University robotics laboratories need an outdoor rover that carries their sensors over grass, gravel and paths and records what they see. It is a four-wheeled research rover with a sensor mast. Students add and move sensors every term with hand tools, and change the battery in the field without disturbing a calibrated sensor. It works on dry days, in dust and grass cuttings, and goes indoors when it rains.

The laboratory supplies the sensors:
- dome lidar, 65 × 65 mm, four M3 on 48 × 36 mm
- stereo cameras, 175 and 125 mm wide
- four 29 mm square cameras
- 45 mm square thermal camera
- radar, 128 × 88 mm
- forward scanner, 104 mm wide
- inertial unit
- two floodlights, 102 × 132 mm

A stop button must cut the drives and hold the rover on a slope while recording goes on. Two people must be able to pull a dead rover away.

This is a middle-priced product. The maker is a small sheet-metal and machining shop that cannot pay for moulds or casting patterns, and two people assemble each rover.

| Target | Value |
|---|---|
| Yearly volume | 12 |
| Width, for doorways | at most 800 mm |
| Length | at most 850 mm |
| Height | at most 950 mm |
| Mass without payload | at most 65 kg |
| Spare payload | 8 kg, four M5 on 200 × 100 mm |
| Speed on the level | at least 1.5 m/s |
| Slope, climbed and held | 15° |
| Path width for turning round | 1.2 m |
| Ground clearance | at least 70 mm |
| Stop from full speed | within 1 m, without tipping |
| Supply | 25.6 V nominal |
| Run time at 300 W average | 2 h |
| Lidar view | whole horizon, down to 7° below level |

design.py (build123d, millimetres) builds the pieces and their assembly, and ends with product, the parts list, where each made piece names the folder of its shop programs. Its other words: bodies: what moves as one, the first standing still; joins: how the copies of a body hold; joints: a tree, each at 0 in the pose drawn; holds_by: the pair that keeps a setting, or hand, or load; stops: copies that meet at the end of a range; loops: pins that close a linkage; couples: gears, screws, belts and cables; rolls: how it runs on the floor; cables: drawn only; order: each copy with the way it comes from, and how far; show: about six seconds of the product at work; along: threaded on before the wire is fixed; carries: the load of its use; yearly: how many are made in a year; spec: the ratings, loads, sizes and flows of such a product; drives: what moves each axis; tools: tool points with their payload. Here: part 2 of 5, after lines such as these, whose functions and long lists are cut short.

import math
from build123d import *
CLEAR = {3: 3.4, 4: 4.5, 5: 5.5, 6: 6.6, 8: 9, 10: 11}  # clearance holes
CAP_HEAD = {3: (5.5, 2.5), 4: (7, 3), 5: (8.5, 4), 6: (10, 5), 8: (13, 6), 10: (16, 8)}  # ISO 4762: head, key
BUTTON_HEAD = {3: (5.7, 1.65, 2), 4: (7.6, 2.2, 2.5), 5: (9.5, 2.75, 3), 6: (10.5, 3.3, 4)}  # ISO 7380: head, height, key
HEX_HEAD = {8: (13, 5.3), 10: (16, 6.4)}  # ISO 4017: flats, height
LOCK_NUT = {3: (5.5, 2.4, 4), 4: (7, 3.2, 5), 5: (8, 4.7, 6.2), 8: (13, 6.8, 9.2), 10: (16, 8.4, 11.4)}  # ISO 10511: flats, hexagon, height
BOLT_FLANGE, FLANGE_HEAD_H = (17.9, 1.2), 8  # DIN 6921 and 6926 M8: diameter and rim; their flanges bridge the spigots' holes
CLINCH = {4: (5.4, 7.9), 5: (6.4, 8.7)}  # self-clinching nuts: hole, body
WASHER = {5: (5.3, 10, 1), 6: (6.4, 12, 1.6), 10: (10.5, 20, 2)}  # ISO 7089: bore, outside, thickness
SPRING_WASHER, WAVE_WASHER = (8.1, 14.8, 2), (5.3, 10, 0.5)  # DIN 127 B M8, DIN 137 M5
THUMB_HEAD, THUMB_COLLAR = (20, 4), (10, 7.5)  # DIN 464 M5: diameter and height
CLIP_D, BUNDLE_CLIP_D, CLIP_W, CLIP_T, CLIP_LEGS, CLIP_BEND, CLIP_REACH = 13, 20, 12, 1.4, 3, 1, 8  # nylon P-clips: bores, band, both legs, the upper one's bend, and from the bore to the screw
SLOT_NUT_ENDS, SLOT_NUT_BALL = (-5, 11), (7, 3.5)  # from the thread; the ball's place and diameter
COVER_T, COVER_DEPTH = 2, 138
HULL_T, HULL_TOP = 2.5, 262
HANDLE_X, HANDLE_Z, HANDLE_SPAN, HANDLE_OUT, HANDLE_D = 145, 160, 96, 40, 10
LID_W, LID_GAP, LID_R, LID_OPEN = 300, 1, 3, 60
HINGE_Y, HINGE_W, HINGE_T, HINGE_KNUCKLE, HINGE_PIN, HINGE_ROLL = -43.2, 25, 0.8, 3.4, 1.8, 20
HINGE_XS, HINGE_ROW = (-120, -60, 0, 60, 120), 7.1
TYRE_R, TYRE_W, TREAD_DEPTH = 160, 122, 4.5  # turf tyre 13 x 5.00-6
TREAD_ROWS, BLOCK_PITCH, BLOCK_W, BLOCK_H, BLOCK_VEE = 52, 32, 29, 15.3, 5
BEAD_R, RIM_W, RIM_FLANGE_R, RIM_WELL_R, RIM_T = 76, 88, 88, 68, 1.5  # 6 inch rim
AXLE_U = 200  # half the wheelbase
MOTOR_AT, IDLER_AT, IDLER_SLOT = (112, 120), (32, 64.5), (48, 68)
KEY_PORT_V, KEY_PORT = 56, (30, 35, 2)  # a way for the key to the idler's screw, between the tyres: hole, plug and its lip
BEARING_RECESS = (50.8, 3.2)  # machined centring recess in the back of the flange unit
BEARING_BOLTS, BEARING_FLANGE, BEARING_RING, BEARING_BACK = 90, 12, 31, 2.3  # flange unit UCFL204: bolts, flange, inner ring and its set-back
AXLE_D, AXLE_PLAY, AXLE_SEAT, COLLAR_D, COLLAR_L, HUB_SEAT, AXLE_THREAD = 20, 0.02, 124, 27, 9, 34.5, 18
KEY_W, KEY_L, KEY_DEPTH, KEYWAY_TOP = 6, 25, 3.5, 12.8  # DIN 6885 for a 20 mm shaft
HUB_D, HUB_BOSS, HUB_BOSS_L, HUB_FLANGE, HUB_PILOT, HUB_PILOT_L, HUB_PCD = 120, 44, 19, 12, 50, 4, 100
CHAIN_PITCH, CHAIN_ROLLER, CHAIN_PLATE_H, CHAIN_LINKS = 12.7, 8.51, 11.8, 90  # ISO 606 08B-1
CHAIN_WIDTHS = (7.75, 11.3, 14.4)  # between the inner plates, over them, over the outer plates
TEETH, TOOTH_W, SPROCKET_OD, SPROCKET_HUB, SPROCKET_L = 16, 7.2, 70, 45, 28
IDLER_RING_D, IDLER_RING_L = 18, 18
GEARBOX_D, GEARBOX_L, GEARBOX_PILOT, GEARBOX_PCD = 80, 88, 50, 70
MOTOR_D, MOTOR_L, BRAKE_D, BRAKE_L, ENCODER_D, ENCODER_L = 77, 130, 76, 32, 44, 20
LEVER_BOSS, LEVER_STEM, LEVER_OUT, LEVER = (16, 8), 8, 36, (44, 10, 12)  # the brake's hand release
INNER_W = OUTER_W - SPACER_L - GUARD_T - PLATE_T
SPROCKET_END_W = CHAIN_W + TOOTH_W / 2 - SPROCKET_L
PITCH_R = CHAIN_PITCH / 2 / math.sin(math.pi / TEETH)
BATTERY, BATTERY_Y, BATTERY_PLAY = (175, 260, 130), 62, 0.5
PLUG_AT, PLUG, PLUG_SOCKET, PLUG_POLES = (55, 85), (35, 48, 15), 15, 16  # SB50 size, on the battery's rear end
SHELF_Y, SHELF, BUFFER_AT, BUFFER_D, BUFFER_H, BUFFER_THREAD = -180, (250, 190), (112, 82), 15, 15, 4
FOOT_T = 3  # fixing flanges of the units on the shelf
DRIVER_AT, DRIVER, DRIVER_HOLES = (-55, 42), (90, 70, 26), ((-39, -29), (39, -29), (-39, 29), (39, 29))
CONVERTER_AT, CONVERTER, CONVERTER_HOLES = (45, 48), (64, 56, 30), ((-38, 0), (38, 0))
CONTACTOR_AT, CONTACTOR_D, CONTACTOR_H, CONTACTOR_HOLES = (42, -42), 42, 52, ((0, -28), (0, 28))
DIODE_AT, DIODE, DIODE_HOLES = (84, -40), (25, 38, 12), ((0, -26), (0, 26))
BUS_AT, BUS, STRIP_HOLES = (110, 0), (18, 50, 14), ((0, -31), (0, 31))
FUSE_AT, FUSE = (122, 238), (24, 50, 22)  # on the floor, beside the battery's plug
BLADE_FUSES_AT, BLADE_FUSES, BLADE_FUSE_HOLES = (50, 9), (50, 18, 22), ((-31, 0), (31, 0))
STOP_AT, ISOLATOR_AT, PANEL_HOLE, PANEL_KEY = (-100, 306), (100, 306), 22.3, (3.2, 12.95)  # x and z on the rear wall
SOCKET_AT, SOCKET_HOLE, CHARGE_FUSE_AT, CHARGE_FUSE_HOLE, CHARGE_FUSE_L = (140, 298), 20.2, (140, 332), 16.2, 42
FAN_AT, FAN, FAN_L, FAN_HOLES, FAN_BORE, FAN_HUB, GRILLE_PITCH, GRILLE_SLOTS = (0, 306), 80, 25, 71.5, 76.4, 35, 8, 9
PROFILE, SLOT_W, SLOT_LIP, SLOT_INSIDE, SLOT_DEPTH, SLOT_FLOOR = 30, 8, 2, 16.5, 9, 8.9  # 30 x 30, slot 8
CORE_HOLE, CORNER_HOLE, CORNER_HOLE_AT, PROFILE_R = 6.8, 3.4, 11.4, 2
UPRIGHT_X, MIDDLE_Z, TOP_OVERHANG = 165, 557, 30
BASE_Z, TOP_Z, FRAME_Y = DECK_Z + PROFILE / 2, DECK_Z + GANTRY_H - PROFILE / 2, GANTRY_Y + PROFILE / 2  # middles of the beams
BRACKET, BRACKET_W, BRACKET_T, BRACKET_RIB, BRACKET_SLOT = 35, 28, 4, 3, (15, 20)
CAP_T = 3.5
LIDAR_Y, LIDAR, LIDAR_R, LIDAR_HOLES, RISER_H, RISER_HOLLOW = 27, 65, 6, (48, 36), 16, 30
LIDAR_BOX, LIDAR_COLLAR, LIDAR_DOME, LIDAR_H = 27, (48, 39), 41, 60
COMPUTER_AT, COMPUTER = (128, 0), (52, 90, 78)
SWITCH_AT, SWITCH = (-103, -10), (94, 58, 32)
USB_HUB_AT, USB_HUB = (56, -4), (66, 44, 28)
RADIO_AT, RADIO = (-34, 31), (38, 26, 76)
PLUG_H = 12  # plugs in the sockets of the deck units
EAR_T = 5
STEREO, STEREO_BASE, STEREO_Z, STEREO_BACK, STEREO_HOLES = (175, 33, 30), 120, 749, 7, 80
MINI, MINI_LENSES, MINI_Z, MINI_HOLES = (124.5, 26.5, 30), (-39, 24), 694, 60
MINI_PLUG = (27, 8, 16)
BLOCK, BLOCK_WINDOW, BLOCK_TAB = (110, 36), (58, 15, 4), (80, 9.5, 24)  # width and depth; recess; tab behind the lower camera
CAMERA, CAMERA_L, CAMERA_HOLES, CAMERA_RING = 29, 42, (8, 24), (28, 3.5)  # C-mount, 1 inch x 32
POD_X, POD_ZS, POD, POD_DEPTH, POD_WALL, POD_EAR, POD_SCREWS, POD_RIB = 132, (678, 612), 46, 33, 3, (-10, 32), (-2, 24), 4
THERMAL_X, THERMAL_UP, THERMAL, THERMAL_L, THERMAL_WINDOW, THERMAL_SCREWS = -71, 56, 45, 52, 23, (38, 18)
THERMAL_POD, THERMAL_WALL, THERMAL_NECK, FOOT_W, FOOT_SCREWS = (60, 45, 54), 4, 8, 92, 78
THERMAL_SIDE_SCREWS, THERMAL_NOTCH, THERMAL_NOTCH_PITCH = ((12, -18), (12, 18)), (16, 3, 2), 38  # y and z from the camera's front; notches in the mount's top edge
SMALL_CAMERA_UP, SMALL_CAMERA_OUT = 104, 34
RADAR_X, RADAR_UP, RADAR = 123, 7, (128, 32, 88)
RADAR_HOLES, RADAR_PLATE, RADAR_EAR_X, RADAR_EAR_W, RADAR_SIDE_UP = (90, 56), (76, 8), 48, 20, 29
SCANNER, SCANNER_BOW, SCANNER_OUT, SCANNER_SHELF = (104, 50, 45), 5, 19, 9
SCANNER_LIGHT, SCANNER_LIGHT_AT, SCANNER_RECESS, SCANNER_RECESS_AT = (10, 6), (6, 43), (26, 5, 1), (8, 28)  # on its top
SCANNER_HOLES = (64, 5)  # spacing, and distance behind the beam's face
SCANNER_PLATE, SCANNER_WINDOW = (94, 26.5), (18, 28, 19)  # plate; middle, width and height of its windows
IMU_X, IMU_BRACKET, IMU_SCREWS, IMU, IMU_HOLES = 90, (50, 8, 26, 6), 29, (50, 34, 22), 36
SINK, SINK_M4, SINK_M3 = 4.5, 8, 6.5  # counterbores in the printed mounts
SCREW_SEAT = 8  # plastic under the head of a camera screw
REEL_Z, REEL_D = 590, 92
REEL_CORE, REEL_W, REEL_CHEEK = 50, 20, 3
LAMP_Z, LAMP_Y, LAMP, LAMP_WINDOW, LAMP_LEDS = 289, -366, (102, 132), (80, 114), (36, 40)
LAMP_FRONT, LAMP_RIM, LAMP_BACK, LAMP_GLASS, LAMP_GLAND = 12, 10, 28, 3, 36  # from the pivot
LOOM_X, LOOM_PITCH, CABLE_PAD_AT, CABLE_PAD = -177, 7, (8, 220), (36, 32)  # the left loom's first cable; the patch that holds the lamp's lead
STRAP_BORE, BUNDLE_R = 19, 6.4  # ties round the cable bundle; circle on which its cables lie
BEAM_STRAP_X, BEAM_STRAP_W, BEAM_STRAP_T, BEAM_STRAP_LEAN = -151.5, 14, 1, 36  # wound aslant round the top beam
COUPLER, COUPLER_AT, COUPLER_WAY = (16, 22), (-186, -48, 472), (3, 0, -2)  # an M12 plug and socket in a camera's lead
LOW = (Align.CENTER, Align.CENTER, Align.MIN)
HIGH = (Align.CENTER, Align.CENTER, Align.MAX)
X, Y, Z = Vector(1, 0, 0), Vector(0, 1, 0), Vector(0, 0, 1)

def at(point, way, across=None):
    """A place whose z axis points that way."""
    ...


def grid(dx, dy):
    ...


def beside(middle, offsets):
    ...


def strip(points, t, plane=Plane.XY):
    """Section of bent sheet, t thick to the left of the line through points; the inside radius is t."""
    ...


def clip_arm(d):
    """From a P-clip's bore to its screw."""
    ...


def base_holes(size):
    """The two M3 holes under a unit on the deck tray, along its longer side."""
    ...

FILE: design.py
# ================================================================ printed mounts; the origin is on the profile's face, over its slot
def make_stereo_mount():
    top, bottom = STEREO_Z - STEREO[2] / 2 - TOP_Z, MINI_Z + MINI[2] / 2 - TOP_Z
    with BuildPart() as mount:
        with BuildSketch(Plane.XZ):
            with Locations((0, (top + bottom) / 2)):
                RectangleRounded(BLOCK[0], top - bottom, 2)
        extrude(amount=BLOCK[1])
        with BuildSketch(Plane.XZ):  # tab behind the lower camera
            with Locations((0, bottom)):
                Rectangle(BLOCK_TAB[0], BLOCK_TAB[2], align=(Align.CENTER, Align.MAX))
        extrude(amount=BLOCK_TAB[1])
        with BuildSketch(Plane.XZ):  # tongues that lie in the slot
            with GridLocations(STEREO_HOLES, 0, 2, 1):
                RectangleRounded(24, SLOT_W - 0.4, 2)
        extrude(amount=-SLOT_LIP)
        with BuildSketch(Plane.XZ.offset(BLOCK[1])):
            with Locations((0, (top + bottom) / 2 + 1)):
                RectangleRounded(*BLOCK_WINDOW[:2], 2)
        extrude(amount=-BLOCK_WINDOW[2], mode=Mode.SUBTRACT)
        with Locations(at((0, BLOCK_WINDOW[2] - BLOCK[1], 0), -Y)):
            CounterBoreHole(CLEAR[5] / 2, 4.75, SINK, BLOCK[1])
        with Locations(*[at((s * STEREO_HOLES / 2, -STEREO_BACK - STEREO[1] / 2, bottom), -Z) for s in (-1, 1)]):
            CounterBoreHole(CLEAR[3] / 2, SINK_M3 / 2, top - bottom - SCREW_SEAT, top - bottom)
        with Locations(*[at((s * MINI_HOLES / 2, 0, MINI_Z - TOP_Z), Y) for s in (-1, 1)]):
            CounterBoreHole(CLEAR[3] / 2, SINK_M3 / 2, BLOCK_TAB[1] - SCREW_SEAT, BLOCK_TAB[1])
    return mount.part


def make_right_pod():
    """Holds one camera beside an upright; its origin is level with the lens."""
    lens = POD_X - UPRIGHT_X
    with BuildPart() as pod:
        with BuildSketch(Plane.XZ):
            with Locations((lens, 0)):
                RectangleRounded(POD, POD, 2)
        extrude(amount=POD_DEPTH)
        with BuildSketch(Plane.XZ):
            with Locations((0, sum(POD_EAR) / 2)):
                RectangleRounded(PROFILE, POD_EAR[1] - POD_EAR[0], 2)
        extrude(amount=EAR_T)
        with BuildSketch(Plane.XY.offset(sum(POD_SCREWS) / 2)):  # rib between the two screws
            Polygon((lens + POD / 2, -EAR_T), (lens + POD / 2, POD_WALL - POD_DEPTH), (PROFILE / 2, -EAR_T), align=None)
        extrude(amount=POD_RIB / 2, both=True)
        with BuildSketch(Plane.XZ):
            with Locations((lens, 0.25)):
                Rectangle(CAMERA + 0.8, CAMERA + 0.5)
        extrude(amount=POD_DEPTH - POD_WALL, mode=Mode.SUBTRACT)
        with Locations(at((lens, 0, 0), Y)):
            Hole(CAMERA_RING[0] / 2 + 0.3)
        with Locations(*[at((0, 0, z), Y) for z in POD_SCREWS]):
            Hole(CLEAR[5] / 2)
        with Locations(*[(lens, POD_WALL - POD_DEPTH + y, -POD / 2) for y in CAMERA_HOLES]):
            Hole(CLEAR[3] / 2, POD / 2)
    return pod.part


def make_left_pod():
    with BuildPart() as pod:
        add(make_right_pod())
        mirror(about=Plane.YZ, mode=Mode.REPLACE)
    return pod.part


def make_thermal_mount():
    width, depth, height = THERMAL_POD
    ear = (POD - CAMERA) / 2
    with BuildPart() as mount:
        with BuildSketch(Plane.XZ):
            RectangleRounded(FOOT_W, PROFILE, 2)
        extrude(amount=EAR_T)
        with BuildSketch(Plane.XZ):
            with Locations((0, -PROFILE / 2)):
                Rectangle(width, THERMAL_UP, align=(Align.CENTER, Align.MIN))
        extrude(amount=THERMAL_NECK)
        with BuildSketch(Plane.XZ):
            with Locations((0, THERMAL_UP)):
                RectangleRounded(width, height, 2)
        extrude(amount=depth)
        with BuildSketch(Plane.XZ):  # ear for the small camera
            with Locations((CAMERA / 2, THERMAL_UP)):
                Rectangle(ear, SMALL_CAMERA_UP - THERMAL_UP + 10, align=(Align.MIN, Align.MIN))
        extrude(amount=SMALL_CAMERA_OUT)
        with BuildSketch(Plane.XZ):
            with Locations((-0.25, THERMAL_UP)):  # the camera lies against the right wall
                Rectangle(THERMAL + 0.5, THERMAL + 0.8)
        extrude(amount=depth - THERMAL_WALL, mode=Mode.SUBTRACT)
        with Locations(*[(s * THERMAL_NOTCH_PITCH / 2, -depth, THERMAL_UP + height / 2) for s in (-1, 1)]):
            Box(*THERMAL_NOTCH, align=(Align.CENTER, Align.MIN, Align.MAX), mode=Mode.SUBTRACT)
        with Locations(*[at((width / 2, THERMAL_WALL - depth + y, THERMAL_UP + z), X) for y, z in THERMAL_SIDE_SCREWS]):
            Hole(CLEAR[3] / 2, width / 2)
        with Locations(Plane.XZ):
            for points, d in (([(0, THERMAL_UP)], THERMAL_WINDOW + 3), (beside((0, THERMAL_UP), grid(*THERMAL_SCREWS)), CLEAR[3]), ([(s * FOOT_SCREWS / 2, 0) for s in (-1, 1)], CLEAR[5])):
                with Locations(*points):
                    Hole(d / 2)
        with Locations(*[at((0, y - SMALL_CAMERA_OUT, SMALL_CAMERA_UP), X) for y in CAMERA_HOLES]):
            Hole(CLEAR[3] / 2)
    return mount.part


def make_radar_mount():
    """A plate that forks over the middle beam and wraps round the right upright; its origin is behind the radar's middle."""
    height, thick = RADAR_PLATE
    fork, side = RADAR_EAR_X - RADAR_X, UPRIGHT_X + PROFILE / 2 - RADAR_X
    with BuildPart() as mount:
        with BuildSketch(Plane.XZ):
            with Locations((0, RADAR_UP)):
                RectangleRounded(2 * (side + EAR_T), height, 3)
            with Locations((fork - RADAR_EAR_W / 2, 0)):
                Rectangle(-fork, PROFILE + 2 * EAR_T, align=(Align.MIN, Align.CENTER))
        extrude(amount=thick)
        with BuildSketch(Plane.XZ):
            with Locations(*[(fork, s * (PROFILE + EAR_T) / 2) for s in (-1, 1)]):
                Rectangle(RADAR_EAR_W, EAR_T)
            with Locations((side + EAR_T / 2, RADAR_SIDE_UP)):
                Rectangle(EAR_T, RADAR_EAR_W)
        extrude(amount=4 - PROFILE)
        with Locations((fork, PROFILE / 2, 0), at((side, PROFILE / 2, RADAR_SIDE_UP), X)):
            Hole(CLEAR[5] / 2, PROFILE)
        with Locations(*[at((x, 0, z), Y) for x, z in beside((0, RADAR_UP), grid(*RADAR_HOLES))]):
            CounterBoreHole(CLEAR[4] / 2, SINK_M4 / 2, SINK, thick)
    return mount.part


def make_scanner_bracket():
    width, height = SCANNER_PLATE
    middle, wide, high = SCANNER_WINDOW
    with BuildPart() as bracket:
        with BuildSketch(Plane.XZ):
            with Locations((0, PROFILE / 2)):
                Rectangle(width, height, align=(Align.CENTER, Align.MAX))
            with Locations((-middle, 2), (middle, 2)):
                Polygon((wide / 2, 0), (wide / 2 - 4, high / 2), (4 - wide / 2, high / 2), (-wide / 2, 0), (4 - wide / 2, -high / 2), (wide / 2 - 4, -high / 2), align=None, mode=Mode.SUBTRACT)
            with GridLocations(FOOT_SCREWS, 0, 2, 1):
                Circle(CLEAR[5] / 2, mode=Mode.SUBTRACT)
        extrude(amount=EAR_T)
        with BuildSketch(Plane.XY.offset(PROFILE / 2)):
            with Locations((0, -EAR_T)):
                Rectangle(width, PROFILE + EAR_T, align=(Align.CENTER, Align.MIN))
        extrude(amount=SCANNER_SHELF)
        with Locations(*[at((s * SCANNER_HOLES[0] / 2, SCANNER_HOLES[1], PROFILE / 2), -Z) for s in (-1, 1)]):
            CounterBoreHole(CLEAR[4] / 2, SINK_M4 / 2, SINK, SCANNER_SHELF)
    return bracket.part


def make_imu_bracket():
    width, thick, height, shelf = IMU_BRACKET
    top = PROFILE / 2
    with BuildPart() as bracket:
        with BuildSketch(Plane.YZ):
            Polygon((-thick, top - height), (0, top - height), (0, top), (IMU[1] - thick, top), (IMU[1] - thick, top + shelf), (-thick, top + shelf), align=None)
        extrude(amount=width / 2, both=True)
        with Locations(*[at((s * IMU_SCREWS / 2, -thick, 0), -Y) for s in (-1, 1)]):
            CounterBoreHole(CLEAR[4] / 2, SINK_M4 / 2, SINK, thick)
        with Locations(*[at((s * IMU_HOLES / 2, IMU[1] / 2 - thick, top), -Z) for s in (-1, 1)]):
            CounterBoreHole(CLEAR[3] / 2, SINK_M3 / 2, shelf - 4, shelf)
    return bracket.part


def make_cable_reel():
    """A spool for spare lead, behind the right upright."""
    rim, core, bore = REEL_D / 2, REEL_CORE / 2, CLEAR[5] / 2
    with BuildPart() as reel:
        with BuildSketch(Plane.XZ) as section:
            Polygon((bore, 0), (rim, 0), (rim, REEL_CHEEK), (core, REEL_CHEEK), (core, REEL_W - REEL_CHEEK), (rim, REEL_W - REEL_CHEEK), (rim, REEL_W), (core - REEL_CHEEK, REEL_W), (core - REEL_CHEEK, EAR_T), (bore, EAR_T), align=None)
            fillet(section.vertices().group_by(Axis.X)[-1], 1)
        revolve(axis=Axis.Z)
    return reel.part


# ================================================================ bought: fasteners
def make_cap_screw(d, length):
    head, key = CAP_HEAD[d]
    with BuildPart() as screw:
        Cylinder(head / 2, d, align=LOW)
        chamfer(screw.edges().sort_by(Axis.Z)[-1], d / 12)
        Cylinder(d / 2, length, align=HIGH)
        chamfer(screw.edges().sort_by(Axis.Z)[0], min(0.6, 0.12 * d))
        with BuildSketch(Plane.XY.offset(d)):
            RegularPolygon(key / 2, 6, major_radius=False)
        extrude(amount=-0.55 * d, mode=Mode.SUBTRACT)
    return screw.part


def make_button_screw(d, length):
    head, height, key = BUTTON_HEAD[d]
    tip = min(0.6, 0.12 * d)
    with BuildPart() as screw:
        with BuildSketch(Plane.XZ):
            Polygon((0, -length), (d / 2 - tip, -length), (d / 2, tip - length), (d / 2, 0), (head / 2, 0), (head / 2, 0.15 * height), (0.4 * head, 0.6 * height), (0.24 * head, height), (0, height), align=None)
        revolve(axis=Axis.Z)
        with BuildSketch(Plane.XY.offset(height)):
            RegularPolygon(key / 2, 6, major_radius=False)
        extrude(amount=-0.65 * height, mode=Mode.SUBTRACT)
    return screw.part


def make_hex_bolt(d, length):
    flats, height = HEX_HEAD[d]
    with BuildPart() as bolt:
        with BuildSketch():
            RegularPolygon(flats / 2, 6, major_radius=False)
        extrude(amount=height)
        Cylinder(d / 2, length, align=HIGH)
        chamfer(bolt.edges().sort_by(Axis.Z)[0], 0.6)
    return bolt.part


def bolt_flange():
    (d, rim), flats = BOLT_FLANGE, HEX_HEAD[8][0]
    with BuildPart() as flange:
        Cylinder(d / 2, rim, align=LOW)
        with Locations((0, 0, rim)):
            Cone(d / 2, flats / 2 - 0.5, rim, align=LOW)
    return flange.part


def make_flange_bolt(length):
    with BuildPart() as bolt:
        add(make_hex_bolt(8, length))
        add(bolt_flange())
        extrude(bolt.faces().sort_by(Axis.Z)[-1], amount=FLANGE_HEAD_H - HEX_HEAD[8][1])
    return bolt.part


def make_flange_nut():
    with BuildPart() as nut:
        add(make_lock_nut(8))
        add(bolt_flange())
        Hole(4)
    return nut.part


def make_set_screw(d, length):
    with BuildPart() as screw:
        Cylinder(d / 2, length, align=HIGH)
        chamfer(screw.edges().sort_by(Axis.Z)[0], 0.6)
        with BuildSketch():
            RegularPolygon(d / 4, 6, major_radius=False)
        extrude(amount=-0.39 * length, mode=Mode.SUBTRACT)
    return screw.part


def make_lock_nut(d):
    flats, body, height = LOCK_NUT[d]
    with BuildPart() as nut:
        with BuildSketch():
            RegularPolygon(flats / 2, 6, major_radius=False)
        extrude(amount=body)
        with Locations((0, 0, body)):
            Cone(0.47 * flats, 0.4 * flats, height - body, align=LOW)
        Hole(d / 2)
    return nut.part


def make_ring(bore, outside, thickness):
    """A washer or a standoff."""
    with BuildPart() as ring:
        Cylinder(outside / 2, thickness, align=LOW)
        Hole(bore / 2)
    return ring.part


def make_spring_washer():
    """Pressed flat."""
    with BuildPart() as washer:
        add(make_ring(*SPRING_WASHER))
        with Locations(Location((SPRING_WASHER[1] / 2, 0, SPRING_WASHER[2] / 2), (30, 0, 0))):
            Box(SPRING_WASHER[1] / 2, 0.5, 4 * SPRING_WASHER[2], mode=Mode.SUBTRACT)
    return washer.part


def make_pin(d, length):
    """A clinch stud, a disc magnet or a status light's lens."""
    with BuildPart() as pin:
        Cylinder(d / 2, length, align=LOW)
        chamfer(pin.edges().sort_by(Axis.Z)[-1], 0.2)
    return pin.part


def make_clinch_nut(d):
    shank, body = CLINCH[d]
    with BuildPart() as nut:
        Cylinder(body / 2, 2, align=LOW)
        Cylinder(shank / 2, 0.9, align=HIGH)
        Hole(d / 2)
    return nut.part


def make_slot_nut(d):
    """Rolls in through the slot's mouth, and a sprung ball holds it where it is set; its shoulders bear under the lips at z = 0."""
    half, (ball_x, ball) = [(3, -4.5), (6, -1.5), (6, 0), (3.8, 0), (3.8, 1.5)], SLOT_NUT_BALL
    with BuildPart() as nut:
        with BuildSketch(Plane.YZ.offset(SLOT_NUT_ENDS[0])):
            Polygon(*half, *[(-y, z) for y, z in half[::-1]], align=None)
        extrude(amount=SLOT_NUT_ENDS[1] - SLOT_NUT_ENDS[0])
        with Locations((ball_x, 0, SLOT_LIP - SLOT_DEPTH + ball / 2)):  # pressed in by the slot's floor
            Sphere(ball / 2)
        Hole(d / 2)
    return nut.part


def make_thumb_screw(length):
    with BuildPart() as screw:
        with Locations((0, 0, THUMB_COLLAR[1])):
            Cylinder(THUMB_HEAD[0] / 2, THUMB_HEAD[1], align=LOW)
        chamfer(screw.edges().filter_by(GeomType.CIRCLE), 0.5)
        Cylinder(THUMB_COLLAR[0] / 2, THUMB_COLLAR[1], align=LOW)
        Cylinder(2.5, length, align=HIGH)
        chamfer(screw.edges().sort_by(Axis.Z)[0], 0.6)
    return screw.part


def make_cable_clip(d):
    """The leads run along y over the origin, and the screw is at +x."""
    loop, bend, middle, upper, end = (d + CLIP_T) / 2, CLIP_BEND + CLIP_T / 2, d / 2 + CLIP_T, CLIP_LEGS - CLIP_T / 2, clip_arm(d) + CLIP_W / 2
    fall = math.degrees(math.asin((middle - upper - bend) / (loop + bend)))
    knee = (loop + bend) * math.cos(math.radians(fall))
    with BuildPart() as clip:
        with BuildLine(Plane.XZ) as path:
            Line((end, CLIP_T / 2), (0, CLIP_T / 2))
            CenterArc((0, middle), loop, -90, -270 - fall)
            CenterArc((knee, upper + bend), bend, 180 - fall, 90 + fall)
            Line((knee, upper), (end, upper))
        with BuildSketch(Plane((end, 0, CLIP_T / 2), x_dir=Y, z_dir=-X)):
            Rectangle(CLIP_W, CLIP_T)
        sweep(path=path.line)
        with Locations((clip_arm(d), 0)):
            Hole(WASHER[5][0] / 2, 2 * CLIP_LEGS)
        fillet(clip.edges().filter_by(Axis.Z).group_by(Axis.X)[-1], 0.4 * CLIP_W)
    return clip.part


def make_handle():
    """Its feet stand on z = 0, on the x axis."""
    half = HANDLE_SPAN / 2
    with BuildPart() as handle:
        with BuildLine(Plane.XZ) as path:
            FilletPolyline((-half, 0), (-half, HANDLE_OUT), (half, HANDLE_OUT), (half, 0), radius=1.5 * HANDLE_D)
        with BuildSketch():
            with Locations((-half, 0)):
                Circle(HANDLE_D / 2)
        sweep(path=path.line)
        with GridLocations(HANDLE_SPAN, 0, 2, 1):
            Hole(2.5, 12)
    return handle.part


def make_key():
    with BuildPart() as key:
        with BuildSketch():
            SlotOverall(KEY_L, KEY_W)
        extrude(amount=KEY_W)
        chamfer(key.edges().filter_by(Plane.XY), 0.3)
    return key.part


def make_corner_bracket():
    """Its legs run along x and z from the corner."""
    with BuildPart() as bracket:
        with BuildSketch(Plane.XZ):
            Polygon((0, 0), (BRACKET, 0), (BRACKET, BRACKET_T), (BRACKET_T, BRACKET), (0, BRACKET), align=None)
        extrude(amount=BRACKET_W / 2, both=True)
        with Locations((BRACKET_T, 0, BRACKET_T)):
            Box(BRACKET, BRACKET_W - 2 * BRACKET_RIB, BRACKET, align=(Align.MIN, Align.CENTER, Align.MIN), mode=Mode.SUBTRACT)
        with BuildSketch(Plane.XY, Plane((0, 0, 0), x_dir=Z, z_dir=X)):
            with Locations((sum(BRACKET_SLOT) / 2, 0)):
                SlotCenterToCenter(BRACKET_SLOT[1] - BRACKET_SLOT[0], CLEAR[6])
        extrude(amount=BRACKET_T, mode=Mode.SUBTRACT)
    return bracket.part


def make_end_cap():
    with BuildPart() as cap:
        with BuildSketch():
            RectangleRounded(PROFILE, PROFILE, PROFILE_R)
        extrude(amount=CAP_T)
        chamfer(cap.faces().sort_by(Axis.Z)[-1].edges(), 1)
        Cylinder(CORE_HOLE / 2 + 0.02, 7, align=HIGH)  # the peg grips with crush ribs, which are drawn plain
        chamfer(cap.edges().sort_by(Axis.Z)[0], 0.6)
    return cap.part


def hinge_leaf(side, first):
    """The pin runs along x; the leaf lies on z = 0 and is notched for the other leaf's knuckles."""
    with BuildPart() as leaf:
        with Locations((0, side * HINGE_W / 4)):
            Box(LID_W, HINGE_W / 2, HINGE_T, align=LOW)
        with Locations(at((0, 0, HINGE_KNUCKLE / 2), X)):
            Cylinder(HINGE_KNUCKLE / 2, LID_W)
        with Locations(*[((k + 0.5) * HINGE_ROLL - LID_W / 2, side * 0.15, HINGE_KNUCKLE / 2) for k in range(first, LID_W // HINGE_ROLL, 2)]):
            Box(HINGE_ROLL + 0.2, HINGE_KNUCKLE + 0.3, HINGE_KNUCKLE + 0.1, mode=Mode.SUBTRACT)
        with Locations(*[(x, side * HINGE_ROW) for x in HINGE_XS]):
            Hole(CLEAR[3] / 2)
        with Locations(at((0, 0, HINGE_KNUCKLE / 2), X)):
            Cylinder(HINGE_PIN / 2 + (0 if first else 0.03), LID_W, mode=Mode.ADD if first else Mode.SUBTRACT)
    return leaf.part


def make_fixed_leaf():
    return hinge_leaf(1, 1)


def make_moving_leaf():
    return hinge_leaf(-1, 0)


def make_grommet(hole, bore, outside, lip):
    with BuildPart() as grommet:
        with Locations((0, 0, lip / 2), (0, 0, -COVER_T - lip / 2)):
            Cylinder(outside / 2, lip)
        fillet(grommet.edges().filter_by(GeomType.CIRCLE), 0.4 * lip)
        Cylinder(hole / 2, COVER_T, align=HIGH)
        Hole(bore / 2)
        fillet(grommet.edges().filter_by(GeomType.CIRCLE).filter_by(lambda e: abs(e.radius - bore / 2) < 0.01), 0.2 * lip)
    return grommet.part


def make_blind_grommet():
    hole, outside, lip = KEY_PORT
    with BuildPart() as grommet:
        with Locations((0, 0, lip / 2), (0, 0, -HULL_T - lip / 2)):
            Cylinder(outside / 2, lip)
        fillet(grommet.edges().filter_by(GeomType.CIRCLE), 0.4 * lip)
        Cylinder(hole / 2, HULL_T, align=HIGH)
        with Locations(at((0, 0, lip / 2), Z)):
            Cylinder(hole / 2 - 2, HULL_T + 2 * lip, align=HIGH, mode=Mode.SUBTRACT)
    return grommet.part


def make_buffer():
    with BuildPart() as buffer:
        Cylinder(BUFFER_D / 2, BUFFER_H, align=LOW)
        with Locations((0, 0, 0), (0, 0, BUFFER_H)):
            Hole(2, BUFFER_THREAD)
    return buffer.part


def make_cable_tie():
    with BuildPart() as tie:
        Cylinder(STRAP_BORE / 2 + 1.5, 10)
        with Locations((STRAP_BORE / 2 + 2, 0)):
            Box(4, 8, 10)
        Hole(STRAP_BORE / 2)
    return tie.part


def make_loom_tie(cables, width, t, bore):
    """A band round cables that lie side by side along x."""
    with BuildPart() as tie:
        with BuildSketch():
            SlotCenterToCenter((cables - 1) * LOOM_PITCH, bore + 2 * t)
            SlotCenterToCenter((cables - 1) * LOOM_PITCH, bore, mode=Mode.SUBTRACT)
        extrude(amount=width / 2, both=True)
    return tie.part


def make_beam_strap():
    """The origin is on the beam's axis."""
    with BuildPart() as strap:
        with BuildSketch(Plane.YZ):
            RectangleRounded(PROFILE + 2 * BEAM_STRAP_T, PROFILE + 2 * BEAM_STRAP_T, PROFILE_R + BEAM_STRAP_T)
            RectangleRounded(PROFILE, PROFILE, PROFILE_R, mode=Mode.SUBTRACT)
        extrude(amount=PROFILE, both=True)
        Box(BEAM_STRAP_W, 2 * PROFILE, 3 * PROFILE, rotation=(0, -BEAM_STRAP_LEAN, 0), mode=Mode.INTERSECT)
    return strap.part


def make_coupler():
    """The lead runs along z."""
    d, length = COUPLER
    with BuildPart() as coupler:
        Cylinder(d / 2 - 1.5, length)
        Cylinder(d / 2, length / 2)
        chamfer(coupler.edges().filter_by(GeomType.CIRCLE).filter_by(lambda e: abs(e.center().Z) > length / 3), 1.5)
    return coupler.part


def make_cable_pad():
    """Lies on z = 0, with a tunnel along x."""
    with BuildPart() as pad:
        with BuildSketch(Plane.YZ):
            Rectangle(CABLE_PAD[1], 0.6, align=(Align.CENTER, Align.MIN))
            RectangleRounded(6.4, 11.6, 3.1)
            RectangleRounded(5.2, 10.4, 2.5, mode=Mode.SUBTRACT)
            Rectangle(CABLE_PAD[1], 10, align=(Align.CENTER, Align.MAX), mode=Mode.SUBTRACT)
        extrude(amount=CABLE_PAD[0] / 2, both=True)
    return pad.part

# ================================================================ bought: wheels and drive
def make_tyre():
    half, crown, carcass = TYRE_W / 2, 38, TYRE_R - TREAD_DEPTH
    with BuildPart() as tyre:
        for vee, turn, places in ((BLOCK_VEE / 2, 0, (-1.5, -0.5, 0.5, 1.5)), (-BLOCK_VEE / 2, 1, (-2, -1, 0, 1, 2))):  # rows of chevrons, staggered and pointing opposite ways
            with BuildSketch(*[Plane.YZ.rotated((0, 0, k * 360 / TREAD_ROWS)).offset(TYRE_R - 26) for k in range(turn, TREAD_ROWS, 2)]):
                with Locations(*[(0, k * BLOCK_PITCH) for k in places]):
                    Polygon((vee - BLOCK_H / 2, -BLOCK_W / 2), (vee + BLOCK_H / 2, -BLOCK_W / 2), (BLOCK_H / 2 - vee, 0), (vee + BLOCK_H / 2, BLOCK_W / 2), (vee - BLOCK_H / 2, BLOCK_W / 2), (-vee - BLOCK_H / 2, 0), align=None)
            extrude(amount=30, clean=False)
        with BuildSketch(Plane.XZ):  # the running face
            with BuildLine():
                Polyline((TYRE_R - 22, -half + 0.5), (BEAD_R, -half + 0.5), (BEAD_R, half - 0.5), (TYRE_R - 22, half - 0.5))
                for s in (-1, 1):
                    ThreePointArc((TYRE_R - 22, s * (half - 0.5)), (TYRE_R - 9, s * (half - 8)), (TYRE_R - 3.5, s * crown))
                ThreePointArc((TYRE_R - 3.5, -crown), (TYRE_R, 0), (TYRE_R - 3.5, crown))
            make_face()
        revolve(axis=Axis.Z, mode=Mode.INTERSECT, clean=False)
        with BuildSketch(Plane.XZ):  # the carcass
            with BuildLine():
                Polyline((RIM_FLANGE_R, -RIM_W / 2), (BEAD_R, -RIM_W / 2), (BEAD_R, RIM_W / 2), (RIM_FLANGE_R, RIM_W / 2))
                for s in (-1, 1):
                    ThreePointArc((RIM_FLANGE_R, s * RIM_W / 2), (RIM_FLANGE_R + 13, s * (half - 5)), (TYRE_R - 40, s * half))
                    ThreePointArc((TYRE_R - 40, s * half), (TYRE_R - 19, s * (half - 7)), (carcass - 3.5, s * crown))
                ThreePointArc((carcass - 3.5, -crown), (carcass, 0), (carcass - 3.5, crown))
            make_face()
        revolve(axis=Axis.Z, clean=False)
        with BuildSketch(Plane.XZ):  # the air room
            with Locations((TYRE_R - 40, 0)):
                RectangleRounded(60, TYRE_W - 10, 29)
            with Locations((BEAD_R + 15, 0)):
                Rectangle(40, RIM_W - 16)
        revolve(axis=Axis.Z, mode=Mode.SUBTRACT, clean=False)
    return tyre.part


def make_rim():
    with BuildPart() as rim:
        revolve(strip([(HUB_PILOT / 2, 0), (RIM_WELL_R, 0), (RIM_WELL_R, 20), (BEAD_R, 28), (BEAD_R, RIM_W / 2), (RIM_FLANGE_R, RIM_W / 2)], RIM_T, Plane.XZ), axis=Axis.Z)
        mirror(about=Plane.XY)
        with PolarLocations(HUB_PCD / 2, 4, 45):
            Hole(CLEAR[8] / 2)
        with Locations(at((RIM_WELL_R + 3, 0, 24), (-1, 0, 1))):  # valve
            Cylinder(3.5, 24, align=LOW)
    return rim.part


def make_bearing_housing():
    with BuildPart() as housing:
        with BuildSketch():
            for s in (-1, 1):
                Polygon((0, 0), (s * 12.3, -27.3), (s * (BEARING_BOLTS / 2 + 4.7), -10.5), (s * (BEARING_BOLTS / 2 + 4.7), 10.5), (s * 12.3, 27.3), align=None)
            Circle(30)
            with GridLocations(BEARING_BOLTS, 0, 2, 1):
                Circle(11.5)
        extrude(amount=BEARING_FLANGE)
        with Locations((0, 0, BEARING_FLANGE)):
            Cylinder(27.5, 13.5, align=LOW)
        chamfer(housing.edges().sort_by(Axis.Z)[-1], 2)
        with Locations(at((0, 26, 18), Y)):  # grease nipple
            Cylinder(3, 10, align=LOW)
        Cylinder(20, 13, mode=Mode.SUBTRACT)
        Hole(BEARING_RECESS[0] / 2, BEARING_RECESS[1])
        Hole(14.15)  # the outer ring and its seals are drawn as one with the housing
        with GridLocations(BEARING_BOLTS, 0, 2, 1):
            Hole(6)
    return housing.part


def make_bearing_ring():
    with BuildPart() as ring:
        with Locations((0, 0, BEARING_BACK)):
            Cylinder(14.1, BEARING_RING, align=LOW)
        Hole(AXLE_D / 2)
        chamfer(ring.edges().filter_by(GeomType.CIRCLE), 0.6)
    return ring.part


def toothed_disc():
    """Sprocket teeth, with a gap on +x."""
    seat, tip, half = 0.505 * CHAIN_ROLLER + 0.1, SPROCKET_OD / 2, math.pi / TEETH
    with BuildSketch(Plane.XY.offset(-TOOTH_W / 2)) as disc:
        Circle(tip)
        with PolarLocations(PITCH_R, TEETH):
            Circle(seat, mode=Mode.SUBTRACT)
            Polygon((-0.4 * seat, -0.9 * seat), (seat, -(PITCH_R + seat) * math.tan(half) + 0.6), (seat, (PITCH_R + seat) * math.tan(half) - 0.6), (-0.4 * seat, 0.9 * seat), align=None, mode=Mode.SUBTRACT)
    return disc.sketch


def make_sprocket():
    with BuildPart() as sprocket:
        extrude(toothed_disc(), amount=TOOTH_W)
        Cylinder(SPROCKET_HUB / 2, SPROCKET_L - TOOTH_W / 2, align=LOW)
        Hole(AXLE_D / 2)
        chamfer(sprocket.edges().filter_by(GeomType.CIRCLE).filter_by(lambda e: abs(e.radius - AXLE_D / 2) < 0.01), 0.5)
        with Locations((KEYWAY_TOP / 2, 0)):
            Box(KEYWAY_TOP, KEY_W, 2 * SPROCKET_L, mode=Mode.SUBTRACT)
        with Locations(at((SPROCKET_HUB / 2, 0, SPROCKET_L / 2), X)):
            Hole(2.99, SPROCKET_HUB / 4)  # M6, over the key
    return sprocket.part


def make_idler():
    with BuildPart() as idler:
        extrude(toothed_disc(), amount=TOOTH_W)
        Cylinder(20, 12)
        Hole(IDLER_RING_D / 2 + 0.05)
    return idler.part


def make_idler_ring():
    with BuildPart() as ring:
        Cylinder(IDLER_RING_D / 2, IDLER_RING_L)
        Hole(5.1)
    return ring.part


CHAIN_WHEELS = (((-AXLE_U, 0), 1), ((AXLE_U, 0), 1), (MOTOR_AT, 1), (IDLER_AT, -1))  # in the chain's order; -1: on its back


def chain_pins():
    """Each pin's place, with the wheel that it lies on (or None)."""
    runs = []
    for (a, s), (b, t) in zip(CHAIN_WHEELS, CHAIN_WHEELS[1:] + CHAIN_WHEELS[:1]):
        skew = math.asin(PITCH_R * (t - s) / math.dist(a, b))
        runs.append((math.atan2(b[1] - a[1], b[0] - a[0]) - skew, math.dist(a, b) * math.cos(skew) / CHAIN_PITCH))
    pins, ahead = [], 0.0
    for k, ((middle, s), (heading, length)) in enumerate(zip(CHAIN_WHEELS, runs)):
        wrap = (heading - runs[k - 1][0]) * s % math.tau * TEETH / math.tau
        while ahead < wrap + length - 0.01:
            a = heading - s * max(wrap - ahead, 0) * math.tau / TEETH
            pin = Vector(middle) + Vector(math.sin(a), -math.cos(a)) * s * PITCH_R + Vector(math.cos(a), math.sin(a)) * max(ahead - wrap, 0) * CHAIN_PITCH
            pins.append((pin, k if ahead <= wrap else None))
            ahead += 1
        ahead -= wrap + length
    return pins[:CHAIN_LINKS]


def sprocket_angle(k):
    """The tooth gap nearest the top of wheel k, where its key lies."""
    pin = next(p for p, wheel in chain_pins() if wheel == k) - Vector(CHAIN_WHEELS[k][0])
    return 90 + (math.degrees(math.atan2(pin.Y, pin.X)) - 90 + 180 / TEETH) % (360 / TEETH) - 180 / TEETH


def make_chain():
    pins = [p for p, _ in chain_pins()]
    links = [Location((p + q) / 2, (0, 0, math.degrees(math.atan2(q.Y - p.Y, q.X - p.X)))) for p, q in zip(pins, pins[1:] + pins[:1])]
    with BuildPart() as chain:
        with BuildSketch() as rollers:
            with Locations(*pins):
                Circle(CHAIN_ROLLER / 2)
        extrude(amount=CHAIN_WIDTHS[0] / 2, both=True)
        for first, (near, far) in enumerate(zip(CHAIN_WIDTHS, CHAIN_WIDTHS[1:])):
            with BuildSketch(Plane.XY.offset(near / 2), Plane.XY.offset(-far / 2)):
                with Locations(*links[first::2]):
                    SlotCenterToCenter(CHAIN_PITCH, CHAIN_PLATE_H - first)
            extrude(amount=(far - near) / 2)
    return chain.part


def make_gearbox():
    """The gearmotor's origin is on its flange; the shaft points to +z."""
    with BuildPart() as gearbox:
        Cylinder(GEARBOX_D / 2, GEARBOX_L, align=HIGH)
        Cylinder(GEARBOX_PILOT / 2, 3, align=LOW)
        chamfer(gearbox.edges().filter_by(GeomType.CIRCLE).sort_by(Axis.Z)[-1], 0.5)
        chamfer(gearbox.edges().filter_by(GeomType.CIRCLE).filter_by(lambda e: e.radius > GEARBOX_PCD / 2), 1)
        with BuildSketch(Plane.XY.offset(-GEARBOX_L * 0.7)):  # the ring gear lies between two end shields
            Circle(GEARBOX_D)
            Circle(GEARBOX_D / 2 - 1, mode=Mode.SUBTRACT)
        extrude(amount=GEARBOX_L * 0.45, mode=Mode.SUBTRACT)
        Hole(12.55, 30)
        with PolarLocations(GEARBOX_PCD / 2, 4, 45):
            Hole(3, 14)
    return gearbox.part


def make_motor_shaft():
    shoulder = SPROCKET_END_W - INNER_W
    with BuildPart() as shaft:
        with Locations((0, 0, shoulder)):
            Cylinder(12.5, shoulder + 29.9, align=HIGH)
            Cylinder((AXLE_D - AXLE_PLAY) / 2, SPROCKET_L, align=LOW)
        chamfer(shaft.edges().sort_by(Axis.Z)[-1], 0.8)
        with BuildSketch(Plane.YZ.offset(AXLE_D / 2 - KEY_DEPTH)):
            with Locations((0, shoulder + SPROCKET_L / 2)):
                SlotOverall(KEY_L, KEY_W, rotation=90)
        extrude(amount=KEY_W, mode=Mode.SUBTRACT)
    return shaft.part


def motor_stage(start, d, length, plug):
    """One can of the gearmotor, with its keyed plug on top."""
    with BuildPart() as can:
        with Locations((0, 0, -start)):
            Cylinder(d / 2, length, align=HIGH)
        chamfer(can.edges().filter_by(GeomType.CIRCLE), 1.5)
        with Locations((0, d / 2, plug[0] - start - length)):
            Box(16, 12, plug[1])
    return can.part


MOTOR_PLUG, BRAKE_PLUG, ENCODER_PLUG = (24, 26), (16, 12), (10, 12)  # middle from the can's rear end, and length


def make_motor():
    return motor_stage(GEARBOX_L, MOTOR_D, MOTOR_L, MOTOR_PLUG)


LEVER_PLACE = at((BRAKE_D / 2, 0, -GEARBOX_L - MOTOR_L - BRAKE_L / 2), X, Z)


def make_brake():
    with BuildPart() as brake:
        add(motor_stage(GEARBOX_L + MOTOR_L, BRAKE_D, BRAKE_L, BRAKE_PLUG))
        with Locations(LEVER_PLACE):
            Cylinder(LEVER_BOSS[0] / 2, 2 * LEVER_BOSS[1])
            Cylinder(LEVER_STEM / 2 + 0.05, LEVER_BOSS[1], align=LOW, mode=Mode.SUBTRACT)
            Cylinder(LEVER_STEM / 2 + 1.1, 2, align=LOW, mode=Mode.SUBTRACT)  # room for the collar that keeps the lever in
    return brake.part


def make_brake_lever():
    """A quarter turn lifts the brake's armature by a cam, and stays past its crest."""
    with BuildPart() as lever:
        with Locations((0, 0, 0.1)):
            Cylinder(LEVER_STEM / 2, LEVER_OUT, align=LOW)
            Cylinder(LEVER_STEM / 2 + 1, 1.8, align=LOW)
        with BuildSketch(Plane.XY.offset(LEVER_OUT)):
            SlotOverall(*LEVER[:2])
        extrude(amount=LEVER[2])
    return lever.part


def make_encoder():
    return motor_stage(GEARBOX_L + MOTOR_L + BRAKE_L, ENCODER_D, ENCODER_L, ENCODER_PLUG)


# ================================================================ bought: electrics
POST_H = 8  # terminal posts with their lugs
DRIVER_POSTS = tuple((x, 24) for x in (-27.5, -16.5, -5.5, 5.5, 16.5, 27.5))  # right motor, supply, left motor
DRIVER_SIGNAL = (0, -26)
CONVERTER_POSTS = ((-21, 18), (-7, 18), (7, -18), (21, -18))  # in minus, in plus, two outlets
CONTACTOR_POSTS, FUSE_POSTS, BUS_POSTS = ((-11, 0), (11, 0), (0, 13)), ((0, -16), (0, 16)), ((0, -17), (0, 0), (0, 17))
BLADE_FUSE_POSTS = ((-18, 0), (-6, 0), (6, 0), (18, 0))  # the base board's fuse out and in, the converter's out and in
DIODE_POSTS = ((0, -10), (0, 10))  # anode, cathode
PLUG_PLACE = Pos(PLUG_AT[0], BATTERY[1] / 2, PLUG_AT[1])
OUTWARD = (Align.CENTER, Align.MIN, Align.CENTER)


def make_battery():
    """Its poles lie sunk in a keyed socket."""
    with BuildPart() as battery:
        Box(*BATTERY, align=LOW)
        fillet(battery.edges().filter_by(Axis.Y), 8)
        chamfer(battery.edges().filter_by(Plane.XZ), 2)
        with Locations(PLUG_PLACE):
            Box(PLUG[0] + 4, PLUG_SOCKET, PLUG[2] + 4, align=OUTWARD)
            Box(PLUG[0] + 0.2, PLUG_SOCKET, PLUG[2] + 0.2, align=OUTWARD, mode=Mode.SUBTRACT)
    return battery.part


def make_battery_plug():
    with BuildPart() as plug:
        with Locations(PLUG_PLACE):
            Box(*PLUG, align=OUTWARD)
        chamfer(plug.edges().filter_by(Axis.Y), 1.5)
    return plug.part


def shelf_unit(size, holes, posts, fins=0):
    """A housed unit on a fixing flange, with its terminal posts on top."""
    with BuildPart() as unit:
        Box(*size, align=LOW)
        fillet(unit.edges().filter_by(Axis.Z), 3)
        if fins:
            with Locations((0, 0, size[2])):
                with GridLocations(0, 5, 1, fins):
                    Box(size[0], 2.5, 16, mode=Mode.SUBTRACT)
        with BuildSketch():
            SlotCenterPoint((0, 0), holes[1], 14)
            with Locations(*holes):
                Circle(CLEAR[4] / 2, mode=Mode.SUBTRACT)
        extrude(amount=FOOT_T)
        with Locations(*[(x, y, size[2]) for x, y in posts]):
            Cylinder(4.5, POST_H, align=LOW)
    return unit.part


def make_converter():
    return shelf_unit(CONVERTER, CONVERTER_HOLES, CONVERTER_POSTS, fins=5)


def make_fuse_holder():
    return shelf_unit(FUSE, STRIP_HOLES, FUSE_POSTS)


def make_bypass_diode():
    return shelf_unit(DIODE, DIODE_HOLES, DIODE_POSTS)


def make_fuse_block():
    return shelf_unit(BLADE_FUSES, BLADE_FUSE_HOLES, BLADE_FUSE_POSTS)


def make_ground_bar():
    return shelf_unit(BUS, STRIP_HOLES, BUS_POSTS)


def make_contactor():
    with BuildPart() as contactor:
        with BuildSketch():
            SlotCenterPoint((0, 0), CONTACTOR_HOLES[1], 16)
            with Locations(*CONTACTOR_HOLES):
                Circle(CLEAR[4] / 2, mode=Mode.SUBTRACT)
        extrude(amount=FOOT_T)
        Cylinder(CONTACTOR_D / 2, CONTACTOR_H, align=LOW)
        fillet(contactor.edges().sort_by(Axis.Z)[-1], 2)
        with Locations(*[(x, y, CONTACTOR_H) for x, y in CONTACTOR_POSTS]):
            Cylinder(4.5, POST_H, align=LOW)
    return contactor.part


def make_motor_driver():
    width, depth, height = DRIVER
    with BuildPart() as driver:
        with BuildSketch():
            RectangleRounded(width, depth, 3)
            with Locations(*DRIVER_HOLES):
                Circle(CLEAR[4] / 2, mode=Mode.SUBTRACT)
        extrude(amount=FOOT_T)
        Box(width - 24, depth - 4, 10, align=LOW)
        with GridLocations(width - 12, 5, 2, 9):  # heat sinks
            Box(12, 2, height, align=LOW)
        with GridLocations(34, 0, 2, 1):  # capacitors
            Cylinder(8, height, align=LOW)
        with Locations((0, DRIVER_POSTS[0][1])):
            Box(width - 24, 13, height, align=LOW)
        with Locations(*[(x, y, height) for x, y in DRIVER_POSTS]):
            Cylinder(4.5, POST_H, align=LOW)
        with Locations(DRIVER_SIGNAL):
            Box(30, 8, height + POST_H, align=LOW)
    return driver.part


SWITCH_DEPTH, STOP_BLOCK, ISOLATOR_BLOCK = 47, (22, 38), (40, 40)  # contact blocks, behind the panel's face


def panel_body(collar, height, block):
    """A switch body through a 22 mm hole, with its fixing ring and contact block."""
    with BuildPart() as body:
        Cylinder(collar / 2, height, align=LOW)
        fillet(body.edges().sort_by(Axis.Z)[-1], 1.2)
        Cylinder(11, 13, align=HIGH)
        Box(PANEL_KEY[0] - 0.2, PANEL_KEY[1] - 0.2, HULL_T, align=(Align.CENTER, Align.MIN, Align.MAX))
        with Locations((0, 0, height)):
            Hole(9.15, 6)
    with BuildPart() as contacts:
        with Locations((0, 0, -HULL_T)):
            Cylinder(14.5, 13 - HULL_T, align=HIGH)
        with Locations((0, 0, -SWITCH_DEPTH)):
            Box(*block, SWITCH_DEPTH - 13, align=LOW)
        Hole(11, 13)
    return body.part, contacts.part


def make_stop_body():
    return panel_body(29.5, 11, STOP_BLOCK)[0]


def make_stop_contacts():
    return panel_body(29.5, 11, STOP_BLOCK)[1]


def make_stop_head():
    with BuildPart() as head:
        with Locations((0, 0, 20)):
            Cylinder(20, 19, align=LOW)
        fillet(head.edges().sort_by(Axis.Z)[-1], 9.5)
        with Locations((0, 0, 10)):
            Cylinder(9, 10, align=LOW)
    return head.part


def make_isolator_body():
    with BuildPart() as body:
        add(panel_body(40, 8, ISOLATOR_BLOCK)[0])
        with Locations((0, 0, 2)):  # room for the collar that keeps the knob in
            Cylinder(10.6, 2, align=LOW, mode=Mode.SUBTRACT)
    return body.part


def make_isolator_contacts():
    return panel_body(40, 8, ISOLATOR_BLOCK)[1]


def make_isolator_knob():
    with BuildPart() as knob:
        with BuildSketch(Plane.XY.offset(9)):
            SlotOverall(42, 10, rotation=90)
            Circle(11)
        extrude(amount=12)
        with Locations((0, 0, 2.1)):
            Cylinder(9.1, 7, align=LOW)
            Cylinder(10.5, 1.8, align=LOW)
    return knob.part


def make_charge_socket():
    """GX20 with two sleeve contacts, so that nothing live stands bare; the origin is on the panel's inner face, and the plug comes from +z."""
    with BuildPart() as socket:
        Cylinder(10, 13, align=LOW)
        Cylinder(12, 2.5, align=HIGH)
        Cylinder(10, 13, align=HIGH)
        with Locations((0, 0, 13)):
            Hole(8.5, 11)
        Cylinder(7.5, 12, align=LOW)
        with Locations((-4, 0, 12), (4, 0, 12)):
            Hole(1.25, 9)
    return socket.part


def make_panel_nut(d):
    with BuildPart() as nut:
        with BuildSketch():
            RegularPolygon(d / 2 + 1.5, 6, major_radius=False)
            Circle(d / 2, mode=Mode.SUBTRACT)
        extrude(amount=2)
    return nut.part


def make_charge_fuse():
    """The origin is on the panel's outer face; its cap unscrews from outside."""
    with BuildPart() as holder:
        Cylinder(9.5, 3, align=LOW)
        Cylinder(7.5, 13, align=LOW)
        chamfer(holder.edges().sort_by(Axis.Z)[-1], 1)
        Cylinder(8, 13, align=HIGH)
        Cylinder(6.5, CHARGE_FUSE_L, align=HIGH)
    return holder.part


def make_fan_frame():
    """It blows out through z = 0."""
    with BuildPart() as frame:
        with BuildSketch():
            RectangleRounded(FAN, FAN, 4)
            Circle(FAN_BORE / 2, mode=Mode.SUBTRACT)
            with GridLocations(FAN_HOLES, FAN_HOLES, 2, 2):
                Circle(2.15, mode=Mode.SUBTRACT)
        extrude(amount=FAN_L)
        with BuildSketch():  # the motor's seat on its struts
            Circle(FAN_HUB / 2)
            for turn in (0, 90):
                Rectangle(FAN - 1, 3, rotation=turn)
        extrude(amount=3)
    return frame.part


def make_fan_rotor():
    with BuildPart() as rotor:
        with Locations((0, 0, 3)):
            Cylinder(FAN_HUB / 2, FAN_L - 5, align=LOW)
        with PolarLocations(FAN_BORE / 3, 7):
            with Locations(Location((0, 0, FAN_L / 2 + 1), (50, 0, 0))):
                Box(FAN_BORE / 3 - 4, 18, 1.2)
    return rotor.part


COMPUTER_PLUGS = tuple((x, y) for x in (-12, 12) for y in (-32, -10, 12))
SWITCH_PLUGS = tuple((x, y) for y in (-16, 2, 20) for x in (-33, -11, 11, 33))[:10]
USB_HUB_PLUGS = tuple((x, y) for y in (-10, 10) for x in (-20, 0, 20))[2:]
RADIO_PLUGS = ((9, 0),)


def deck_unit(size, plugs, vents=0):
    """A boxed unit that stands with its sockets up, and the plugs that sit in them."""
    with BuildPart() as unit:
        Box(*size, align=LOW)
        fillet(unit.edges().filter_by(Axis.Z), 4)
        chamfer(unit.faces().sort_by(Axis.Z)[-1].edges(), 1)
        if vents:
            with Locations(Plane.YZ.offset(-size[0] / 2)):
                with Locations((0, size[2] / 2)):
                    with GridLocations(7, 0, vents, 1):
                        Box(3, size[2] - 20, 8, mode=Mode.SUBTRACT)
        with Locations(*[(x, y, size[2]) for x, y in plugs]):
            Box(13, 9, PLUG_H, align=LOW)
        with Locations(*base_holes(size)):
            Hole(1.5, 6)
    return unit.part


def make_computer():
    return deck_unit(COMPUTER, COMPUTER_PLUGS, vents=10)


def make_network_switch():
    return deck_unit(SWITCH, SWITCH_PLUGS)


def make_usb_hub():
    return deck_unit(USB_HUB, USB_HUB_PLUGS)


def make_radio():
    return deck_unit(RADIO, RADIO_PLUGS)


# ================================================================ bought: sensors and lamps; all look toward -y
def make_lidar_body():
    collar, top = LIDAR_COLLAR
    with BuildPart() as body:
        with BuildSketch():
            RectangleRounded(LIDAR, LIDAR, LIDAR_R)
        extrude(amount=LIDAR_BOX + 3)
        chamfer(body.faces().sort_by(Axis.Z)[-1].edges(), 3)
        with Locations((0, 0, LIDAR_BOX + 3)):
            Cone(LIDAR / 2 - 4, collar / 2 - 1, top - LIDAR_BOX - 6, align=LOW)
        with Locations((0, 0, top)):
            Cylinder(collar / 2, 3, align=HIGH)
        with Locations(*[at((s * LIDAR / 2, 0, LIDAR_BOX / 2), X) for s in (-1, 1)]):  # cooling ribs
            with GridLocations(5, 0, 9, 1):
                Box(2.5, LIDAR_BOX - 6, 5, mode=Mode.SUBTRACT)
        with Locations(at((0, LIDAR / 2, LIDAR_BOX / 2), Y)):  # M12 plug
            Cylinder(7, 16, align=LOW)
        with GridLocations(*LIDAR_HOLES, 2, 2):
            Hole(1.5, 5)
    return body.part


def make_lidar_dome():
    with BuildPart() as dome:
        with Locations((0, 0, LIDAR_H - LIDAR_DOME / 2)):
            Sphere(LIDAR_DOME / 2)
        split(bisect_by=Plane.XY.offset(LIDAR_COLLAR[1]))
    return dome.part


def make_stereo_body():
    """The origin is in the middle of its back."""
    width, depth, height = STEREO
    with BuildPart() as body:
        with BuildSketch(Plane.XZ):
            RectangleRounded(width, height, 13)
        extrude(amount=depth)
        with BuildSketch(Plane.XZ.offset(depth)):
            RectangleRounded(width - 7, height - 7, 9.5)
        extrude(amount=-3, mode=Mode.SUBTRACT)
        with Locations(*[(s * STEREO_HOLES / 2, -depth / 2, -height / 2) for s in (-1, 1)]):
            Hole(1.5, 5)
    return body.part


def make_stereo_face():
    width, depth, height = STEREO
    with BuildPart() as face:
        with BuildSketch(Plane.XZ.offset(depth - 3)):
            RectangleRounded(width - 7.2, height - 7.2, 9.4)
            with GridLocations(STEREO_BASE, 0, 2, 1):
                Circle(7.5, mode=Mode.SUBTRACT)
        extrude(amount=2.5)
    return face.part


def make_mini_body():
    """The origin is in the middle of its back."""
    width, depth, height = MINI
    with BuildPart() as body:
        with BuildSketch(Plane.XZ):
            RectangleRounded(width, height, 4)
        extrude(amount=depth)
        fillet(body.faces().sort_by(Axis.Y)[0].edges(), 2)
        with Locations(*[at((x, -depth, 0), -Y) for x in MINI_LENSES]):
            Cylinder(9.5, 2, align=LOW)
            Hole(7.5, 3)
        with Locations(*[at((s * MINI_HOLES / 2, 0, 0), Y) for s in (-1, 1)]):
            Hole(1.5, 5)
    return body.part


def make_mini_plug():
    with BuildPart() as plug:
        with Locations(((MINI[0] + MINI_PLUG[0]) / 2, -MINI[1] / 2, 2)):
            Box(*MINI_PLUG)
        fillet(plug.edges().filter_by(Axis.X), 2.5)
    return plug.part


def make_glass(d):
    """A domed front element that stands on z = 0."""
    with BuildPart() as glass:
        with BuildSketch(Plane.XZ):
            with BuildLine():
                Polyline((0, 2.4), (0, 0), (d / 2, 0), (d / 2, 1.2))
                TangentArc((0, 2.4), (d / 2, 1.2), tangent=(1, 0))
            make_face()
        revolve(axis=Axis.Z)
    return glass.part


def make_camera():
    """The origin is in the middle of the body's front; its fixing holes are underneath."""
    with BuildPart() as camera:
        with BuildSketch(Plane.XZ):
            RectangleRounded(CAMERA, CAMERA, 1.5)
        extrude(amount=-CAMERA_L)
        with Locations(at((0, 0, 0), -Y)):
            Cylinder(CAMERA_RING[0] / 2, CAMERA_RING[1], align=LOW)
            Hole(12.7, CAMERA_RING[1])
        with Locations(at((0, CAMERA_L, 0), Y)):
            Box(14, 10, PLUG_H, align=LOW)
        with Locations(*[(0, y, -CAMERA / 2) for y in CAMERA_HOLES]):
            Hole(1.5, 4.5)
    return camera.part


def make_lens(size):
    """The origin is on the flange; the barrel runs along +z, with its iris and focus rings."""
    r, length = size[0] / 2, size[1]
    with BuildPart() as lens:
        with BuildSketch(Plane.XZ):
            Polygon((0, -4), (12.7, -4), (12.7, 0), (14, 0), (14, 0.12 * length), (r - 1.5, 0.14 * length), (r - 1.5, 0.25 * length), (r, 0.25 * length), (r, 0.45 * length), (r - 1.5, 0.45 * length),
                    (r - 1.5, 0.58 * length), (r, 0.58 * length), (r, length), (r - 1.5, length), (r - 5, length - 2.5), (r - 4, length - 2.8), (r - 4, length - 4), (0, length - 4), align=None)
        revolve(axis=Axis.Z)
        with Locations(at((0, r - 1, 0.35 * length), Y)):  # locking screw of the iris ring
            Cylinder(1.8, 5, align=LOW)
    return lens.part


def make_thermal_camera():
    """The origin is in the middle of the body's front."""
    with BuildPart() as camera:
        with BuildSketch(Plane.XZ):
            RectangleRounded(THERMAL, THERMAL, 2)
        extrude(amount=-THERMAL_L)
        with Locations(at((0, 0, 0), -Y)):
            Cylinder(THERMAL_WINDOW / 2 + 1, THERMAL_WALL - 1, align=LOW)
            with GridLocations(*THERMAL_SCREWS, 2, 2):
                Hole(1.5, 5)
        with Locations(*[at((THERMAL / 2, y, z), X) for y, z in THERMAL_SIDE_SCREWS]):
            Hole(1.5, 5)
        with Locations(at((0, THERMAL_L, 0), Y)):
            Box(14, 10, PLUG_H, align=LOW)
    return camera.part


RADAR_PLUG_X = 48  # under the radar, from its middle


def make_radar():
    """The origin is in the middle of its back."""
    width, depth, height = RADAR
    with BuildPart() as radar:
        with BuildSketch(Plane.XZ):
            RectangleRounded(width, height, 7)
        extrude(amount=depth)
        fillet(radar.faces().sort_by(Axis.Y)[0].edges(), 3)
        with BuildSketch(Plane.XZ.offset(depth - 10)):  # seam between radome and back
            Rectangle(2 * width, 2 * height)
            RectangleRounded(width - 1.6, height - 1.6, 6.2, mode=Mode.SUBTRACT)
        extrude(amount=1, mode=Mode.SUBTRACT)
        with Locations((RADAR_PLUG_X, -depth / 3, -height / 2)):
            Box(16, 12, 6, align=HIGH)
        with Locations(*[at((x, 0, z), Y) for x, z in grid(*RADAR_HOLES)]):
            Hole(2, 8)
    return radar.part


def scanner_plan(width, inset, back, plane):
    """The scanner's bowed outline; the origin is under its front corners' line."""
    with BuildSketch(plane) as plan:
        with BuildLine():
            ThreePointArc((-width / 2, inset), (0, inset - SCANNER_BOW), (width / 2, inset))
            Polyline((width / 2, inset), (width / 2, back), (-width / 2, back), (-width / 2, inset))
        make_face()
    return plan.sketch


def make_scanner_body():
    width, depth, height = SCANNER
    with BuildPart() as body:
        extrude(scanner_plan(width, 0, depth, Plane.XY), amount=height, dir=Z)
        fillet(body.edges().filter_by(Axis.Z), 2.5)
        chamfer(body.faces().sort_by(Axis.Z)[-1].edges(), 1)
        with Locations((0, 4, height / 2)):
            Box(width - 8, 12, height - 8, align=(Align.CENTER, Align.MAX, Align.CENTER), mode=Mode.SUBTRACT)
        with Locations((*SCANNER_RECESS_AT, height)):
            Box(*SCANNER_RECESS, align=HIGH, mode=Mode.SUBTRACT)
        with Locations(at((0, depth, height / 2), Y)):
            Cylinder(6, PLUG_H, align=LOW)
        with Locations(*[(s * SCANNER_HOLES[0] / 2, SCANNER_OUT + SCANNER_HOLES[1]) for s in (-1, 1)]):
            Hole(2, 7)
    return body.part


def make_scanner_window():
    with BuildPart() as window:
        extrude(scanner_plan(SCANNER[0] - 8.2, 0.3, 4, Plane.XY.offset(4.1)), amount=SCANNER[2] - 8.2, dir=Z)
    return window.part


def make_imu():
    with BuildPart() as imu:
        Box(IMU[0], IMU[1], 5, align=LOW)
        Box(IMU[0] - 6, IMU[1] - 4, IMU[2], align=LOW)
        chamfer(imu.faces().sort_by(Axis.Z)[-1].edges(), 2)
        with Locations((-10, 0, IMU[2])):
            Cylinder(4.5, PLUG_H, align=LOW)
        with GridLocations(IMU_HOLES, 0, 2, 1):
            Hole(1.5, 5)
    return imu.part


def lamp_funnel(less):
    """The reflector's room, from behind the glass to the LED board, made smaller by less."""
    with BuildPart() as funnel:
        for size, y in ((LAMP_WINDOW, LAMP_GLASS + 1 - LAMP_FRONT), (LAMP_LEDS, LAMP_BACK - 8)):
            with BuildSketch(Plane.XZ.offset(-y)):
                Rectangle(size[0] - 2 * less, size[1] - 2 * less)
        loft(ruled=True)
    return funnel.part
